**Hand-over after the visit to the rope-access and caving distributor**

They want a handled rope ascender for the right hand: a one-way clamp with a handle that slides up a fixed rope and holds when pulled down. Their climbers, cavers and rescue crews go up long ropes with one on each side. We'd make 30,000 a year of this hand.

**What it must do**
- Work on any textile rope from 8 to 13 mm, without adjustment.
- Go on and off in the middle of a rope, worked by the gloved hand that holds it. The thumb should need no more than 15 N. It should stay open by itself while the rope is laid in.
- Not let the rope out through a knock or a rub against rock.
- Carry one person. Rated load is 4 kN, hung from either lower attachment, without yielding. It is not for arresting falls.

**What it connects to**
- Below, side by side: the harness lanyard's carabiner, and a foot loop on a screw link of 8 mm wire.
- At the top, a carabiner that closes round the rope on slopes.
- EN 567 applies. Every attachment hole must pass its 13 mm pin.

**Size and mass**
- Closed, no more than 210 mm high, 100 mm wide and 35 mm deep, because it hangs on a harness among other gear.
- No more than 250 g.
- Room for a gloved hand: an opening at least 80 mm long and 30 mm deep.

**Where it lives**
Wet, muddy and icy ropes, sweat, grit and sea air. Users rinse it and seldom oil it. They grip it for hours with cold hands.

**Price**
The distributor's shelf price leaves us a factory cost of €18 at most, packed. They won't pay more for finish, but they'll send back anything that slips or rusts.

How we make it and who supplies us is open.

**Design reasoning**

**Holding the rope without crushing it**

I start with the clamp. A cam on an axle presses the rope against a fixed channel, and the pull itself turns the cam tighter. What matters is the angle at which the cam meets the rope. A smooth cam would spare the sheath, but with a friction of about 0.2 its angle can't pass 11°. At 4 kN it would then squeeze with 4 / (0.2 + 0.2) = 10 kN. Teeth allow a steeper angle. At 29°, and with a friction of 0.2 in the channel, the squeeze is 4 / (0.55 + 0.2) = 5.3 kN. I take the teeth.

The angle must hold for every rope. I put the channel's bottom 47.5 mm from the axle and make the cam's face an arc of 51.5 mm radius, centred 6.5 mm right of the axle and 25.5 mm below it. An 8 mm rope then touches the teeth 22.4 mm below the axle and 39.5 mm to its left, which is 30°. For 13 mm the figures are 18.5 and 34.5 mm, or 28°. One cam serves the whole range. A 13 mm rope first meets the top row of teeth, and comes onto more rows as it is squeezed.

There are ten rows, 28 teeth in all, slanted downward so that they skim the sheath on the way up and catch on the way down. Two slots take the place of middle teeth and let mud out. The face is hollow across, to centre the rope.

**A hook that wants to open**

The rope must go in from the side, so the head is an open hook: channel on the left, axle on the right, and only the back plate joining them. The squeeze and the teeth's share of the pull together put √(5.3² + 2.94²) = 6.1 kN on the axle.

An axle standing out from the back plate alone would be simplest. Its load sits 7.5 mm from the plate, so the moment is 45 N m, and at 450 MPa it would have to be over 10 mm thick. I carry its front end in an ear that curls forward from the plate. Now 5.9 mm is enough: 6,100 / (2 × 27.3) = 110 MPa in double shear. A sleeve round the axle takes the bending between the walls. Each cheek of the cam's hub loads it with 3.03 kN, 2.35 mm from the wall, which makes about 136 MPa in a tube of 8.8 by 6 mm.

The back plate is the hard part. The squeeze acts 9.5 mm in front of its middle, which gives 50 N m. Beside the round top hole about 45 mm of plate is left. At 4 mm thick its section modulus is 45 × 4² / 6 = 120 mm³, so bending is 420 MPa, and tension adds 30. That calls for 7075-T6, which yields at about 500 MPa. At 3 mm the bending would be 700 MPa.

Steel loses on mass. A plate with an 800 MPa yield would need about 2.9 mm. The flat part of the frame, some 60 cm², would go from 67 to 137 g and take the product to about 280 g, over the limit.

Below the head, a spine and an outer limb enclose the hand. The large lower hole lies 10 mm from my left datum and the rope's middle 8 to 10.5 mm, so the load hangs almost under the rope. The spine is 8.8 mm across at its narrowest: 115 MPa of plain tension if it took all 4 kN. It also bends: its top, as the rope lies in front of the plate, and its narrow part, as the load's line runs about 6.5 mm to the right of its middle. From the foot loop's hole that is about 16 mm. The limb takes part of this.

**Keeping the rope in until the thumb says so**

A torsion spring on the sleeve keeps the teeth on the rope. At 0.85 N mm per degree, with 45° of preload, it gives 53 N mm on an 8 mm rope: about 2.4 N at the teeth, before the cam's own weight. Parked at 78° it is stressed to 1,140 MPa.

A spring alone would let a knock open the cam, so I hang a catch in the cam's lower edge. If the cam opens to 39.5°, the catch's nose meets the inside of the ear. The gap at the teeth is then 16 mm, so a 13 mm rope still slides freely. The way out past the channel's lip is only about 2 mm, because the cam's side runs 2 mm behind the front wall.

The thumb pulls the catch's tab down, the nose passes under the ear, and the same pull swings the cam open. If the thumb lets go there, the catch lies against the outside of the ear and parks the cam, with a way in of about 19 mm. The catch's own spring pushes with 16 N when shut and 37 N when open, on an arm of 6.3 to 6.7 mm. In the middle of the tab, on a lever of about 19.5 mm, that is 5 to 13 N. Swinging the cam to its parked place takes about 11 N there, as the pull passes only 9.5 mm from the axle.

**Making it for €18**

Milling the frame from bar would start with more than 1 kg of 7075 (190 × 87 × 23 mm), nearly all of it chips. Curling it from plate would stretch the outside of the channel by 2 / 9.5 = 21%, which is much to ask even of soft 7075, and the open curl would then be quenched and could warp. I forge it with channel and ear still solid, trim and pierce it, harden it to T6, and only then mill out the channel and ear and drill the axle holes in line. The forging asks for 3° of draft, and milling for straight tunnels that a long cutter can reach. Tumbling and anodising follow.

The cam is investment cast in 420 stainless, so its teeth and slots cost no milling. It is reamed and hardened. With 0.2 mm of play on the sleeve, the bore needs no grinding. The catch is cast in 304. The axle and the catch's rivet are cold headed in 304, and the sleeve is cut from drawn tube. Both springs are 301 wire, coiled to my sizes; there are no catalogue parts.

The grip is TPE moulded over the anodised frame, which saves screws and a second moulding. It locks through four holes in the limb. Its parting lies in the plate's middle plane, and the steel shuts on flat plate round the two lower holes.

**Putting it together**

The grip is moulded on first. The catch spring and catch go into the cam, and their rivet is set. The torsion spring is laid in the cam's fork, and the sleeve pushed through holds it there. This group goes in from the front below the ear and slides up under it. The axle enters from the front and its tail is rolled over behind the plate, which draws the ear onto the sleeve. The cam keeps about 0.6 mm of play on each side.

**Check against the brief**

- Rope 8 to 13 mm: met in geometry, with a gap of 0.8 to 16 mm. Grip on mud and ice is to be tested.
- 4 kN without yielding: missed, taken strictly. The plate's section is at about 450 of 500 MPa, so the edges of the axle hole and top holes, and the spine's top, will yield locally. I expect the head to stay open by less than 0.1 mm; that is to be tested, as are the spine's bending and that of the rim below when the load hangs from the foot loop's hole, and the channel's friction, on which the squeeze depends. The head and spine must be 6 mm thick: 5.3 × 10.5 N m over 270 mm³, plus 20 MPa of tension, makes about 230 MPa in the head, for at most 34 g more. A hole's edge can see twice that, 460 of 500 MPa, and the spine's share of the bending is not yet worked out, so both must still be checked for lasting set at 4 kN. If the spine took the foot loop's 4 × 16 = 64 N m alone, bending alone would reach about 830 MPa even at 6 mm, so it must be wider too unless the limb is shown to take enough. How the added 2 mm runs out at the channel's curl, the ovals and the grip has to be worked out too.
- 13 mm pin: met. The foot loop's hole is 13.4 mm; at 11.5 mm it would take the 8 mm link, but miss the pin by 1.5 mm. Its middle is 17.2 mm from the large hole's, which leaves a web of 17.2 - 6.7 - 8 = 2.5 mm. Its rim is 4.3 mm, and the grip's edge stays 2.2 mm away, so that the mould can shut on the plate. The large hole keeps 5.4 mm of plate on its outer side. The other holes pass the pin; the tightest, the top oval, is 14.6 mm wide.
- Rest of EN 567: not shown. Samples must hold 4 kN on the thinnest and thickest rope without tearing it, and the marking isn't in the model yet.
- Top carabiner: through the oval in both walls it closes round the rope. Beside a 13 mm rope about 10.4 mm is left for it, so thicker ones must be tried.
- Size: met, 190 by 90 by 30.5 mm.
- Mass: met as drawn, about 210 g. The 2 mm on head and spine may bring it to 244 g, only 6 g under the limit and without any widening of the spine, so it must be worked out again once they are drawn.
- Hand opening: met, at least 32 mm deep over 85 mm.
- Thumb force: missed at the tab's ends, to be tested at its middle. By calculation, a pull square to the tab at its middle takes about 13 N for the catch and 11 N to park the cam, before friction. At the near end the catch takes about 17 N, and at the tip the cam takes over 20 N. A gloved thumb covers the tab, so I keep it short: 3 mm more at its tip would put the pull 1.5 mm farther from the rivet, and the cam would take 13 N. The catch spring can't be softer, as it also holds the cam parked. So the tab needs a ridge across its middle, to take the pull there.
- Rope kept in: met while the catch is shut, with about 2 mm of way out. Whether a rub on its tab can open it is to be tested. As about 13 N is enough, that test must be passed before release; if it fails, the tab must be shielded without blocking its swing or the thumb.
- Stays open: met when fully parked, missed just short of that. At about 61 to 65°, the catch's round nose may hang on the ear by friction. The nose must be reshaped to narrow that range, as cold hands won't always swing the cam right over. Friction will leave some of it, so the instructions ask for a swing to the stop. The nose's new outline has to be worked out together with the angles at which it blocks and parks the cam.
- Rust and grit: to be tested. Nothing is sealed, and both pivots are plain. Hardened 420 stains in salt, so the cam must be passivated first.
- €18: not costed. The near-shape forging, the cast teeth, the plain pivots and the moulded-on grip serve it, but suppliers' prices must be added up before release.

Two more things need watching. The parked cam passes the grip at only about 2 mm, and the axle's 450 MPa must be checked on first samples.

I haven't yet drawn the thicker head and spine, the catch's new nose and ridge or the marking into the model that follows, and I won't release it without them.

design.py (build123d, millimetres) builds the pieces and their assembly, and ends with product, the parts list, where each made piece names the folder of its shop programs. Its other words: bodies: what moves as one, the first standing still; joins: how the copies of a body hold; joints: a tree, each at 0 in the pose drawn; after: joints that move first; holds_by: the pair that keeps a setting, or hand, or load; flexible: thin and springy; stops: copies that meet at the end of a range; springs: their two ends; order: each copy with the way it comes from, and how far; show: about six seconds of the product at work; stands: false if it is held, hung or bolted down; mounted: what a wall, door or bench holds; set: formed after fitting; in_place: wound, tied or threaded where it sits; carries: the load of its use; yearly: how many are made in a year; spec: the ratings, loads, sizes and flows of such a product.

FILE: design.py
"""Handled rope ascender, right hand, for rope of 8 to 13 mm and 4 kN.

Each piece lies with x to the right, y up the rope and z toward the climber.
Outlines are lists of corners: (x, y, radius).
"""
from math import cos, radians, sin, tan

from build123d import *


def polar(length, angle):
    return Vector(length * cos(radians(angle)), length * sin(radians(angle)))


# Frame: a hot forging. Its rope channel and its ear look folded, but are forged solid and milled out
HEIGHT, SHEET, EDGE_R, DRAFT = 190, 4, 1, 3  # outlines are given at the back, and lean in by the draft
CHANNEL_W = 15  # inside, also of the ear
MIDDLE, FRONT = SHEET + CHANNEL_W / 2, 2 * SHEET + CHANNEL_W
AXLE, AXLE_D = Vector(51.5, 159.5), 6
EAR_ANGLE, EAR_WALL, EAR_R = 26.5, 9.5, 6  # the inside of the ear's wall from the axle, and its corners
LEAN = tan(radians(DRAFT))
TOP = Plane((0, HEIGHT, 0), z_dir=(0, 1, LEAN))
LAP = 4  # how far each fold reaches into the plate
PLATE = [
    (13, 132, 10), (3.5, 116, 10), (3.5, 104, 100), (-4, 16, 16), (10.5, 1, 28), (34, 1, 28),
    (61, 26, 70), (81.5, 80, 110),  # limb inside the grip
    (83.5, 126.5, 20), (70.5, 138.5, 6), (69.5, 146, 4), (57, 149.5, 5), (36, HEIGHT + 1, 0), (13, HEIGHT + 1, 0),
]
OPENING = [
    (73, 133, 19), (44.5, 133, 24), (17.5, 115, 54), (6.5, 42, 14),
    (27, 27.5, 18), (42, 27, 12), (56.5, 62, 100), (62, 87, 10), (70.5, 103, 15),  # edge inside the grip
]
# A fold: its plane (x outward from the middle of the curl), its outline, and its run-outs.
# A run-out: the corners that it follows, the height, radius and slope with which it leaves their wall, and its blend into the plate
LIP_PLAN = [(-10, 116.5, 0), (22.5, 129, 5), (23, 150, 60), (36.5, HEIGHT, 12.5), (-10, HEIGHT, 0)]
EAR_PLAN = [(61, 197, 0), (40, 153.5, 6), (68, 147.5, 7), (85, 156, 0)]
CHANNEL = (Plane((MIDDLE, AXLE.Y, MIDDLE), x_dir=(-1, 0, 0), z_dir=(0, 1, 0)), LIP_PLAN, [(LIP_PLAN[:2], 11.5, 11, 30, 15)])
EAR = (Plane(AXLE + polar(EAR_WALL - CHANNEL_W / 2, EAR_ANGLE) + (0, 0, MIDDLE), x_dir=polar(1, EAR_ANGLE), z_dir=polar(1, EAR_ANGLE - 90)),
       EAR_PLAN, [(EAR_PLAN[:2], 7, 11, 5, 0), (EAR_PLAN[1:], 11.5, 11, 45, 0)])
KEY_HOLES = [(72, 88), (67, 68), (59, 47), (49, 26)]  # drilled like the axle's, they key the grip
# All pass the 13 mm pin of EN 567; the small hole takes the foot loop's screw link
BIG_HOLE, BIG_D = (10, 22), 16
SMALL_HOLE, SMALL_D = (24, 12), 13.4
TOP_HOLE, TOP_D = (40.5, 178), 15
RIM_R = 0.6  # milled edges that the rope doesn't run over are only tumbled round
OVAL, OVAL_L, OVAL_W, OVAL_ANGLE = (19.5, 175.5), 20, 15, 75  # through both walls of the channel

# Grip: thin at its tail and thicker toward the palm; each corner at the seam, then on the crown
GRIP_T, GRIP_TAPER, SEAM_T = 10, 2, 0.6  # thickness at x = 0 and slope of each crown; the back is like the front
GRIP = [
    ((31, -4, 3.5), (34, 2, 1.5)), ((59.5, 17, 75), (55, 20, 70)), ((86.5, 81, 130), (81, 82, 120)),
    ((86.5, 113.5, 3.5), (82, 109, 1.5)), ((69.5, 104.5, 3), (71, 103, 2)), ((64, 95.5, 30), (66, 94, 30)),
    ((57, 89, 3), (60, 88, 2)), ((54.5, 68, 110), (58, 67, 110)), ((37, 28.5, 12), (39, 26, 14)),
    ((23, 31, 14), (23, 30, 14)), ((14.5, 39, 2.5), (14.5, 37.5, 1.5)), ((8.5, 33, 2), (11, 34, 0.5)),
    ((22, 31, 9.5), (23, 31.5, 10)), ((22.5, 21, 2), (24.5, 23, 1)), ((35, 20.5, 8.5), (37, 22, 9.5)),
    ((32, 6, 5), (34, 8.5, 3)),
]
GRIP_ROLL = [(0.04, 0), (0.09, 0.3), (0.2, 0.57), (0.4, 0.8), (0.67, 0.94), (1, 1)]  # share of the way in, and up

# Cam, about the axle: its teeth rise from R40 to R56, and meet every rope from 8 to 13 mm at the same angle
CAM_ANGLE = 29
CAM_T, WEB_T, BLOCK_T, CAM_EDGE = 11, 3, 8, 0.5
HUB_R, BORE_D = 6.5, 9
BOSS_D, SIDE_PLAY = 11.5, 0.7  # bosses centre the cam in the ear, clear of its round corners
TOP_ANGLE, TOP_R, LOW_ANGLE, LOW_R = 185, 1, 213.5, 4  # the straight edges, and their corners with the face
FACE_C, FACE_R, FACE_RIM = Vector(6.5, -25.5), 51.5, 5.5  # the rim behind the teeth
HOLLOW, HOLLOW_R = 0.8, 13  # the face is hollow across, to centre the rope
TOOTH_H, TOOTH_L, TOOTH_TIP, TOOTH_CONE, TOOTH_ANGLE = 1.75, 4.2, 0.2, 20, 183
TOOTH_ROWS, TOOTH_Z = range(150, 187, 4), 3  # rows inside the channel
MUD_ROWS, MUD_W, MUD_T = (158, 166), 3.4, 2.4  # slots that shed mud
RECESS = [(-8, 4, 2.5), (-55, 0, 0), (-55, -42.5, 0), (-11, -13, 1.5)]
WINDOW = [(-11.5, 1, 13), (-55, -3.5, 0), (-55, -25, 0), (-13, -25, 0)]
WINDOW_R = 6  # its upper corner at the rim
BLOCK = [(-14, -16.5, 0), (-25, -15, 1), (-29.5, -18, 1), (-43, -19.5, 0), (-43, -34, 0)]  # runs into that rim
FORK_W = 7  # a little wide, and filled by a large coil that takes no set
FORK_FLOOR, FORK_ANGLE, CORE_L = 6.9, 175, 70  # the fork's floor
CAM_BLOCKED, CAM_PARKED, CAM_SWING = 39.5, 78, 87.3  # the catch meets the ear, lies outside it; the cam meets the ear

# Catch spring: its axis passes the rivet at COIL_ARM, from the catch's heel into a pocket of the cam. It also holds the cam parked
PIVOT, PIVOT_D, PIVOT_BOSS, PIVOT_SEAT = Vector(-28, -24), 3, 4, 2.6
COIL_D, COIL_WIRE, COIL_TURNS, COIL_FITTED, COIL_FREE = 5.4, 0.9, 8, 13.5, 15.5
COIL_ANGLE, COIL_ARM, HEEL = 170, 6.3, 2.2
POCKET_D, POCKET_WALL = 6, 1.3  # the pocket's bore and wall
SEAT = polar(COIL_ARM, COIL_ANGLE + 90) - polar(HEEL, COIL_ANGLE)
POCKET = Plane(PIVOT + SEAT + polar(COIL_FITTED, COIL_ANGLE), z_dir=-polar(1, COIL_ANGLE))

# Safety catch, about its rivet
CATCH_T, CATCH_PLAY, CATCH_EDGE = 4, 0.3, 0.7
CATCH_PARKED, CATCH_SWING = 11.5, 24
STOP_FLOOR, STOP_ANGLE, EYE_R = 4, 10, 3.4  # the tongue rocks under the slot's floor, with a pad for each end of the swing
SHUT_PAD, OPEN_PAD, SLOT_END = (8, 5), (4, 7), 9  # along that floor from the rivet
CORD_HOLE, CORD_D = (28.5, 7), 3
KINK, TAB_ANGLE, TAB_T = Vector(14.5, -9.5), 27, 2.5
TAB = [(0, -1, 0), (16, -1, 0), (16, 8, 2), (6, 8, 3), (0, 1, 0)]  # seen from its side; short, to keep the thumb near the rivet
PEG_D, PEG_L, PEG_TAPER = 2.8, 2.5, 0.4  # holds the spring on the heel
CATCH = [(point.X, point.Y, radius) for point, radius in (
    *((polar(STOP_FLOOR, STOP_ANGLE + 90) + polar(along, STOP_ANGLE), 1) for along in SHUT_PAD),
    (polar(EYE_R, STOP_ANGLE + CATCH_SWING / 2 + 90), 2),
    *((polar(STOP_FLOOR, STOP_ANGLE + CATCH_SWING + 90) - polar(along, STOP_ANGLE + CATCH_SWING), 1) for along in OPEN_PAD),
    (SEAT + polar(POCKET_D / 2, COIL_ANGLE - 90) + polar(HEEL + OPEN_PAD[1], COIL_ANGLE), 0.8),
    (SEAT + polar(POCKET_D / 2, COIL_ANGLE - 90), 0.2), (SEAT - polar(POCKET_D / 2, COIL_ANGLE - 90), 1),
    (Vector(3, -11.5), 1), (KINK, 4), (KINK + polar(20.5, TAB_ANGLE), 2),
    (Vector(33.5, 10), 4.5), (Vector(27, 12.5), 4.5), (Vector(15.5, 0), 4), (Vector(8.5, 1.8), 2),
)]

# Cam spring: one leg ends on the floor of the cam's fork, the other on the ear's wall
WIRE, WIND_R, WIND_PITCH, WIND_TURNS, WIND_PRELOAD = 1, 5.75, 1.03, 5, 45
CAM_LEG_AT, EAR_LEG_AT, LEG_WALL = 171, 38, EAR_WALL - 0.2  # where the legs leave the coil; the ear's corner begins under its leg
WIND = 360 * WIND_TURNS + CAM_LEG_AT - EAR_LEG_AT
WIND_H = WIND_PITCH * WIND / 360
CAM_LEG, EAR_LEG = ((wall - (WIND_R + WIRE / 2) * cos(radians(angle))) / sin(radians(angle))
                    for wall, angle in ((FORK_FLOOR, FORK_ANGLE - CAM_LEG_AT), (LEG_WALL, EAR_LEG_AT - EAR_ANGLE)))
CAM_LEG_TIP = polar(WIND_R, CAM_LEG_AT) + polar(CAM_LEG, CAM_LEG_AT + 90) - (0, 0, WIND_H / 2)
EAR_LEG_TIP = polar(WIND_R, EAR_LEG_AT) + polar(EAR_LEG, EAR_LEG_AT - 90) + (0, 0, WIND_H / 2)

# Rivets: semi-tubular, their tails rolled over after fitting
PLAY = 0.1
AXLE_SIZES = dict(head_d=7.5, head_h=1.6, d=AXLE_D - PLAY, grip=FRONT, rim_d=8, rim_h=1.2, hollow_d=3.8)
RIVET_SIZES = dict(head_d=4.6, head_h=1, d=PIVOT_D - PLAY, grip=BLOCK_T, rim_d=4, rim_h=0.8, hollow_d=1.6)

# Sleeve on the axle: it bears the cam and its spring, and spaces the ear from the plate when the axle is riveted
SLEEVE_D, SLEEVE_L, LEAD_IN = BORE_D - 2 * PLAY, CHANNEL_W - 2 * PLAY, 0.3

STANDING = (Align.CENTER, Align.CENTER, Align.MIN)
HANGING = (Align.CENTER, Align.CENTER, Align.MAX)


def outline(corners):
    """The face inside a list of corners."""
    points, ends, arcs = [Vector(c[:2]) for c in corners], [], []
    for i, (point, corner) in enumerate(zip(points, corners)):
        back, ahead = (points[i - 1] - point).normalized(), (points[(i + 1) % len(points)] - point).normalized()
        reach = corner[2] / tan(radians(back.get_angle(ahead)) / 2)
        ends += [point + back * reach, point + ahead * reach]
        if reach:
            arcs.append(Edge.make_tangent_arc(ends[-2], -back, ends[-1]))
    face = Face(Wire(arcs + [Edge.make_line(a, b) for a, b in zip(ends[1::2], ends[2::2] + ends[:1])]))
    return face if face.normal_at().Z > 0 else -face


def frame_plate():
    with BuildPart() as plate:
        with BuildSketch():
            add(outline(PLATE))
            add(outline(OPENING), mode=Mode.SUBTRACT)
            for centre, d in ((BIG_HOLE, BIG_D), (SMALL_HOLE, SMALL_D)):
                with Locations(centre):
                    Circle(d / 2, mode=Mode.SUBTRACT)
        extrude(amount=SHEET)
        split(bisect_by=TOP, keep=Keep.BOTTOM)
        fillet(plate.edges().group_by(Axis.Z)[0] + plate.edges().group_by(Axis.Z)[-1], EDGE_R)
    return plate.part


def curl(fold, width, radius):
    """A bar along a fold, rounded on its outer side."""
    with BuildPart() as bar:
        with BuildSketch(fold[0]):
            with Locations((width / 2 - radius, width / 2 - radius), (width / 2 - radius, radius - width / 2)):
                Circle(radius)
            with Locations((width / 2 - radius, 0)):
                Rectangle(2 * FRONT, width, align=(Align.MAX, Align.CENTER))
                if radius < width / 2:
                    Rectangle(2 * radius, width - 2 * radius)
        extrude(amount=3 * FRONT, both=True)
    return bar.part


def fold_stock(fold):
    """A fold's outline with its run-outs, before its outer side is rounded."""
    plane, plan, runs = fold
    with BuildPart() as stock:
        for corners, knee, radius, slope, blend in runs:
            path = Wire.make_polygon([c[:2] for c in corners], close=False)
            if len(corners) > 2:
                path = path.fillet_2d(corners[1][2], path.vertices().sort_by_distance(corners[1][:2])[:1])
            foot = [(knee / tan(radians(slope)), 0, 0)]
            if blend:
                toe = (knee - SHEET) / tan(radians(slope))
                end = toe + blend * tan(radians(slope / 2)) + PLAY
                foot = [(end + 2 * SHEET, 0, 0), (end, SHEET - PLAY, 0), (toe, SHEET - PLAY, blend)]
            with BuildSketch(Plane(path @ 0, x_dir=(path % 0).cross(Vector(0, 0, 1)), z_dir=-(path % 0))):
                add(outline([(-2, 0, 0), *foot, (-knee * LEAN, knee, radius), (-FRONT * LEAN, FRONT, 0), (-2, FRONT, 0)]))
            sweep(path=path)
        split(bisect_by=Plane(plane.origin - plane.x_dir * LAP, z_dir=plane.x_dir - (0, 0, LEAN)))
        extrude(outline(plan), FRONT + 1, taper=DRAFT)
        if fold is EAR:
            split(bisect_by=TOP, keep=Keep.BOTTOM)
            fillet(stock.faces().filter_by(TOP)[0].edges().filter_by(lambda e: e.center().Z > SHEET and e.geom_type == GeomType.LINE).sort_by(Axis.X)[0], 2 * EDGE_R)
    return stock.part


def under_lip(fold, height):
    """The room up to this height on the plate's side of a fold."""
    return fold[0] * Pos(1 - LAP, height - MIDDLE) * Box(HEIGHT, HEIGHT, HEIGHT, align=(Align.MAX, Align.MAX, Align.CENTER), mode=Mode.PRIVATE)


def forged_fold(fold):
    """A fold as it leaves the dies, still solid."""
    stock, bar = fold_stock(fold), curl(fold, FRONT, MIDDLE)
    with BuildPart() as solid:
        add(stock & bar)
        add(under_lip(fold, SHEET / 2), mode=Mode.SUBTRACT)
        fillet(solid.edges().sort_by_distance((*fold[1][1][:2], FRONT + 1))[0], EDGE_R)
    return solid.part


def milled_fold(fold, radius, edge):
    solid, tunnel = forged_fold(fold), curl(fold, CHANNEL_W, radius)
    with BuildPart() as wall:
        add(solid)
        add([tunnel, under_lip(fold, MIDDLE)], mode=Mode.SUBTRACT)
        fillet(wall.edges().sort_by_distance((*fold[1][1][:2], MIDDLE))[0], edge)
    return wall.part


def oval_pocket():
    """Sunk into the solid channel from the back; milling the channel takes its floor away."""
    with BuildPart() as pocket:
        with BuildSketch():
            with Locations(OVAL):
                SlotOverall(OVAL_L, OVAL_W, rotation=OVAL_ANGLE)
        extrude(amount=2 * SHEET, taper=DRAFT)
        fillet(pocket.edges().group_by(Axis.Z)[-1], SHEET - 1)
    return pocket.part


def with_top_holes(parts):
    """Joins the plate and its folds, and sinks the ovals from both sides and the top hole from the front."""
    oval = oval_pocket()
    with BuildPart() as frame:
        for part in parts:
            add(part)
        add([oval, oval.mirror(Plane.XY.offset(MIDDLE))], mode=Mode.SUBTRACT)
        with Locations(TOP_HOLE):
            Cone(TOP_D / 2, TOP_D / 2 + FRONT * LEAN, FRONT, align=STANDING, mode=Mode.SUBTRACT)
        fillet(top_rims(frame, 0) + top_rims(frame, FRONT), EDGE_R)
    return frame.part


def top_rims(frame, z):
    """The edges of the top holes in the frame's flat face at this height."""
    face = frame.faces().filter_by(Axis.Z).filter_by_position(Axis.Z, z - PLAY, z + PLAY).sort_by(SortBy.AREA)[-1]
    return [e for e in face.edges() if min((e @ 0.5 - (*c, z)).length for c in (OVAL, TOP_HOLE)) < OVAL_L / 2 + PLAY]


def make_frame():
    walls = with_top_holes([frame_plate(), milled_fold(CHANNEL, CHANNEL_W / 2, EDGE_R), milled_fold(EAR, EAR_R, RIM_R)])
    with BuildPart() as frame:
        add(walls)
        fillet(top_rims(frame, SHEET) + top_rims(frame, FRONT - SHEET), RIM_R)
        with Locations(*KEY_HOLES, AXLE):
            Hole(AXLE_D / 2)
    return frame.part


def grip_body():
    """The grip's outside, with its seam in the plate's middle plane."""
    middle = Plane.XY.offset(SHEET / 2)
    with BuildPart() as body:
        for inward, up in GRIP_ROLL:
            with BuildSketch(middle.offset(up * GRIP_T / 2).rotated((0, -up * GRIP_TAPER, 0))):
                add(outline([[a + (b - a) * inward for a, b in zip(*corner)] for corner in GRIP]))
        loft()
        mirror(about=middle)
        with BuildSketch(middle):
            add(outline([seam for seam, _ in GRIP]))
        extrude(amount=SEAM_T / 2, both=True)
    return body.part


def make_grip():
    body, frame = grip_body(), make_frame()
    with BuildPart() as grip:
        add(body)
        add(frame, mode=Mode.SUBTRACT)
    return grip.part


def cam_hollows():
    """The fork for the cam spring, the slot for the catch and the pocket for its spring; all open the same way."""
    out = -polar(CORE_L, COIL_ANGLE)
    fork = [polar(FORK_FLOOR, FORK_ANGLE) + polar(along, FORK_ANGLE + 90) for along in (-10, 18)]
    slot = [PIVOT + polar(STOP_FLOOR, STOP_ANGLE + 90) + polar(along, STOP_ANGLE) for along in (20, -SLOT_END)]
    slot.append(PIVOT + SEAT + polar(HEEL + SLOT_END, COIL_ANGLE))
    with BuildPart() as hollows:
        for floor, width in ((fork, FORK_W), (slot, CATCH_T + 2 * CATCH_PLAY)):
            with BuildPart() as core:
                with BuildSketch():
                    Polygon(*floor, floor[-1] + out, floor[0] + out, align=None)
                extrude(amount=width / 2, both=True)
                fillet(core.edges().group_by(Axis.Z)[0] + core.edges().group_by(Axis.Z)[-1], CAM_EDGE)
        with BuildSketch(POCKET):
            Circle(POCKET_D / 2)
        extrude(amount=CORE_L)
    return hollows.part


def mud_slots():
    with BuildPart() as slots:
        for row in MUD_ROWS:
            with BuildSketch(Plane(FACE_C + polar(FACE_R - FACE_RIM / 2, row - 1), x_dir=(0, 0, 1), z_dir=polar(1, COIL_ANGLE))):
                RectangleRounded(MUD_T, MUD_W, MUD_T / 3)
            extrude(amount=FACE_RIM - 1, both=True)
    return slots.part


def cam_recesses():
    """What is sunk into the cam from both sides: it leaves the rims, the web, the catch's block and the pocket's wall."""
    with BuildSketch() as floor:
        add(outline(RECESS))
        with Locations(FACE_C):
            Circle(FACE_R - FACE_RIM, mode=Mode.INTERSECT)
        fillet(floor.vertices().sort_by(Axis.X)[:2], 3 * CAM_EDGE)
    with BuildSketch() as window:
        add(floor.face() & outline(WINDOW))
        fillet(window.vertices().sort_by_distance((-FACE_R, FACE_R))[0], WINDOW_R)
    with BuildPart() as room:
        extrude(Pos(0, 0, WEB_T / 2) * floor.face(), CAM_T, dir=(0, 0, 1))
        fillet(room.edges().group_by(Axis.Z)[0], 2 * CAM_EDGE)
        extrude(window.face(), CAM_T, dir=(0, 0, 1))
        extrude(outline(BLOCK), BLOCK_T / 2, dir=(0, 0, 1), mode=Mode.SUBTRACT)
        with Locations(POCKET.offset(-2 * POCKET_WALL)):
            Cylinder(POCKET_D / 2 + POCKET_WALL, COIL_FITTED - HEEL, align=STANDING, mode=Mode.SUBTRACT)
        with Locations(PIVOT + (0, 0, BLOCK_T / 2)):
            Cylinder(PIVOT_SEAT, CAM_T, align=STANDING)
        mirror(about=Plane.XY)
    return room.part


def cam_casting():
    rooms = [cam_recesses(), cam_hollows(), mud_slots()]
    top, low = polar(HUB_R, TOP_ANGLE - 90), polar(HUB_R, LOW_ANGLE + 90)
    with BuildPart() as cam:
        with BuildSketch() as side:
            Polygon(top, top + polar(CORE_L, TOP_ANGLE), low + polar(CORE_L, LOW_ANGLE), low, align=None)
            with Locations(FACE_C):
                Circle(FACE_R, mode=Mode.INTERSECT)
            for corner, radius in zip(side.vertices().sort_by(Axis.X), (LOW_R, TOP_R)):
                fillet(corner, radius)
            Circle(HUB_R)
            with Locations(PIVOT):
                Circle(PIVOT_BOSS)
        extrude(amount=CAM_T / 2, both=True)
        fillet(cam.edges().group_by(Axis.Z)[0] + cam.edges().group_by(Axis.Z)[-1], CAM_EDGE)
        with Locations(FACE_C):
            Torus(FACE_R - HOLLOW + HOLLOW_R, HOLLOW_R, mode=Mode.SUBTRACT)
        Cylinder(BOSS_D / 2, CHANNEL_W - 2 * SIDE_PLAY)
        chamfer(cam.edges().group_by(Axis.Z)[0] + cam.edges().group_by(Axis.Z)[-1], CAM_EDGE)
        with Locations(*[Plane(FACE_C + polar(FACE_R + TOOTH_H, row) + (0, 0, z), z_dir=polar(1, TOOTH_ANGLE))
                         for row in TOOTH_ROWS for z in (-TOOTH_Z, 0, TOOTH_Z) if z or row not in MUD_ROWS]):
            Cone(TOOTH_TIP + TOOTH_L * tan(radians(TOOTH_CONE)), TOOTH_TIP, TOOTH_L, align=HANGING)
        for room in rooms:
            add(room, mode=Mode.SUBTRACT)
    return cam.part


def make_cam():
    casting = cam_casting()
    with BuildPart() as cam:
        add(casting)
        Hole(BORE_D / 2)
        with Locations(PIVOT):
            Hole(PIVOT_D / 2)
    return cam.part

def catch_casting():
    with BuildPart() as catch:
        with BuildSketch():
            add(outline(CATCH))
            with Locations(CORD_HOLE):
                Circle(CORD_D / 2, mode=Mode.SUBTRACT)
        extrude(amount=CATCH_T / 2, both=True)
        fillet(catch.edges().group_by(Axis.Z)[0] + catch.edges().group_by(Axis.Z)[-1], CATCH_EDGE)
        with BuildPart() as tab:
            with BuildSketch(Plane(KINK, x_dir=polar(1, TAB_ANGLE), z_dir=polar(1, TAB_ANGLE - 90))):
                add(outline(TAB))
            extrude(amount=-TAB_T)
            fillet([e for f in tab.faces().sort_by(SortBy.AREA)[-2:] for e in f.edges() if e.center().Z > 0], CATCH_EDGE)
        with Locations(Plane(SEAT, z_dir=polar(1, COIL_ANGLE))):
            Cone(PEG_D / 2 + PEG_TAPER, PEG_D / 2 - PEG_TAPER, 2 * PEG_L)
    return catch.part


def make_safety_catch():
    casting = catch_casting()
    with BuildPart() as catch:
        add(casting)
        Hole(PIVOT_D / 2)
    return catch.part

def rivet(head_d, head_h, d, grip, rim_d, rim_h, hollow_d):
    """A rivet as set: the head stands on z = 0, the rolled tail lies under the grip."""
    corners = [(0, head_h, 0), (head_d / 2, head_h, 0.4 * head_h), (head_d / 2, 0, 0), (d / 2, 0, 0),
               (d / 2, -grip, 0), (rim_d / 2, -grip, 0), (rim_d / 2, -grip - rim_h, 0.6 * rim_h),
               (hollow_d / 2, -grip - rim_h, 0.6 * rim_h), (hollow_d / 2, -grip, 0), (0, hollow_d / 6 - grip, 0)]
    with BuildPart() as pin:
        with BuildSketch(Plane.XZ):
            add(outline(corners))
        revolve(axis=Axis.Z)
    return pin.part


def make_axle():
    return rivet(**AXLE_SIZES)


def make_sleeve():
    with BuildPart() as sleeve:
        Cylinder(SLEEVE_D / 2, SLEEVE_L)
        Hole(AXLE_D / 2)
        chamfer(sleeve.edges().filter_by(GeomType.CIRCLE), LEAD_IN)
    return sleeve.part


def make_catch_rivet():
    return rivet(**RIVET_SIZES)


def make_catch_spring():
    with BuildPart() as spring:
        with BuildSketch():
            Circle(COIL_D / 2)
            Circle(COIL_D / 2 - COIL_WIRE, mode=Mode.SUBTRACT)
        extrude(amount=COIL_FITTED)
    return spring.part


def make_cam_spring():
    coil = Edge.make_helix(WIND_PITCH, WIND_H, WIND_R, (0, 0, -WIND_H / 2), lefthand=True).rotate(Axis.Z, CAM_LEG_AT)
    with BuildPart() as spring:
        with BuildSketch(Plane(coil @ 0, z_dir=coil % 0)):
            Circle(WIRE / 2)
        sweep(path=coil, is_frenet=True)
        for end, tip in zip(spring.faces().filter_by(GeomType.PLANE).sort_by(Axis.Z), (CAM_LEG_TIP, EAR_LEG_TIP)):
            extrude(end, (tip - end.center()).length, dir=tip - end.center())
    return spring.part


RATED = 4000  # newtons, hung from either bottom hole
CHANNEL_FRICTION = 0.2
SPREAD = round(RATED / (tan(radians(CAM_ANGLE)) + CHANNEL_FRICTION), -2)  # the cam wedges channel and axle apart
UPRIGHT = Rot(90, 0, 0)
AT_AXLE = UPRIGHT * Pos(AXLE + (0, 0, MIDDLE))
AT_PIVOT = AT_AXLE * Pos(PIVOT)


def spot(place, point=(0, 0, 0)):
    return list((place * Pos(point)).position)


if __name__ == "__main__":
    assembly = Compound(children=[
        UPRIGHT * make_frame(),  # Frame-1
        UPRIGHT * make_grip(),  # Grip-1
        AT_AXLE * make_cam(),  # Cam-1
        AT_AXLE * Pos(0, 0, FRONT - MIDDLE) * make_axle(),  # Axle-1
        AT_AXLE * make_sleeve(),  # Sleeve-1
        AT_AXLE * make_cam_spring(),  # Cam spring-1
        AT_PIVOT * make_safety_catch(),  # Safety catch-1
        AT_PIVOT * Rot(180, 0, 0) * Pos(0, 0, BLOCK_T / 2) * make_catch_rivet(),  # Catch rivet-1
        AT_AXLE * POCKET.location * make_catch_spring(),  # Catch spring-1
    ])

product = {
    "name": "Handled rope ascender",
    "yearly": 30000,
    "pieces": {
        "Frame": {"folder": "frame", "material": "aluminium 7075-T6", "finish": "#14a9d2 anodised"},
        "Grip": {"folder": "grip", "material": "TPE", "finish": "black rubber"},
        "Cam": {"folder": "cam", "material": "stainless steel 420", "finish": "stainless steel"},
        "Axle": {"folder": "axle", "material": "stainless steel 304", "finish": "stainless steel", "set": True},
        "Sleeve": {"folder": "sleeve", "material": "stainless steel 304", "finish": "stainless steel"},
        "Cam spring": {"folder": "cam_spring", "material": "stainless spring steel 301", "finish": "stainless steel", "flexible": True},
        "Safety catch": {"folder": "safety_catch", "material": "stainless steel 304", "finish": "stainless steel"},
        "Catch rivet": {"folder": "catch_rivet", "material": "stainless steel 304", "finish": "stainless steel", "set": True},
        "Catch spring": {"folder": "catch_spring", "material": "stainless spring steel 301", "finish": "stainless steel"},
    },
    "bodies": {
        "frame": ["Frame-1", "Grip-1", "Axle-1", "Sleeve-1", "Cam spring-1"],
        "cam": ["Cam-1", "Catch rivet-1", "Catch spring-1"],
        "catch": ["Safety catch-1"],
    },
    "joins": [["Grip-1", "Frame-1", "overmould"], ["Axle-1", "Frame-1", "stake"], ["Catch rivet-1", "Cam-1", "stake"]],
    "joints": [
        {"name": "cam", "type": "hinge", "on": "frame", "moves": "cam", "at": spot(AT_AXLE), "axis": [0, -1, 0],
         "range": [0, CAM_SWING], "after": {"catch": CATCH_SWING}, "holds_by": ["Safety catch-1", "Frame-1"]},
        {"name": "catch", "type": "hinge", "on": "cam", "moves": "catch", "at": spot(AT_PIVOT), "axis": [0, 1, 0], "range": [0, CATCH_SWING]},
    ],
    "stops": [
        # In use the rope stops the cam one way, and the shut catch at CAM_BLOCKED the other
        {"joint": "cam", "at": 0, "between": ["Cam-1", "Frame-1"]},
        {"joint": "cam", "at": CAM_SWING, "between": ["Cam-1", "Frame-1"]},
        {"joint": "catch", "at": 0, "between": ["Safety catch-1", "Cam-1"]},
        {"joint": "catch", "at": CATCH_SWING, "between": ["Safety catch-1", "Cam-1"]},
    ],
    "springs": [
        {"copy": "Cam spring-1", "from": ["frame", spot(AT_AXLE, EAR_LEG_TIP)], "to": ["cam", spot(AT_AXLE, CAM_LEG_TIP)]},
        {"copy": "Catch spring-1", "from": ["cam", spot(AT_AXLE, POCKET.origin)], "to": ["catch", spot(AT_PIVOT, SEAT)]},
    ],
    "order": [
        {"put": ["Frame-1"]},
        {"put": ["Grip-1"], "in_place": "poured"},  # injection moulded round the frame
        {"group": "cam", "steps": [
            {"put": ["Cam-1"]},
            {"put": ["Catch spring-1"], "from": spot(UPRIGHT, POCKET.z_dir), "travel": 25},
            {"put": ["Safety catch-1"], "from": spot(UPRIGHT, POCKET.z_dir), "travel": 30},
            {"put": ["Catch rivet-1"], "from": [0, 1, 0], "travel": 15},
            {"put": ["Cam spring-1"], "from": [1, 0, 0], "travel": 20},
            {"put": ["Sleeve-1"], "from": [0, -1, 0], "travel": 20},
        ]},
        {"put": ["@cam"], "path": [[0, 0, -42], [0, -30, 0]]},
        {"put": ["Axle-1"], "from": [0, -1, 0], "travel": 30},
    ],
    "show": [
        {"move": {"cam": CAM_BLOCKED}, "seconds": 0.8},
        {"move": {"cam": 0}, "seconds": 0.5},
        {"move": {"catch": CATCH_SWING}, "seconds": 0.6},
        {"move": {"cam": CAM_PARKED}, "seconds": 1.3},
        {"move": {"catch": CATCH_PARKED}, "seconds": 0.8},
        {"move": {"catch": CATCH_SWING}, "seconds": 0.6},
        {"move": {"cam": 0}, "seconds": 1},
        {"move": {"catch": 0}, "seconds": 0.4},
    ],
    "carries": [{"on": ["Frame-1"], "newtons": RATED}],
    "stands": False,
    "mounted": ["Cam-1"],  # it hangs on the rope, which cam and channel grip between them
    "spec": {
        "size": [90, 30, HEIGHT],
        "grams": 200,
        "loads": [
            *({"on": "Frame-1", "newtons": RATED, "way": [0, 0, -1], "at": spot(UPRIGHT, (x, y - d / 2, SHEET / 2))}
              for (x, y), d in ((BIG_HOLE, BIG_D), (SMALL_HOLE, SMALL_D))),
            {"on": "Frame-1", "newtons": SPREAD, "way": [-1, 0, 0], "at": spot(UPRIGHT, (SHEET, AXLE.Y + FACE_C.Y, MIDDLE))},
        ],
    },
}
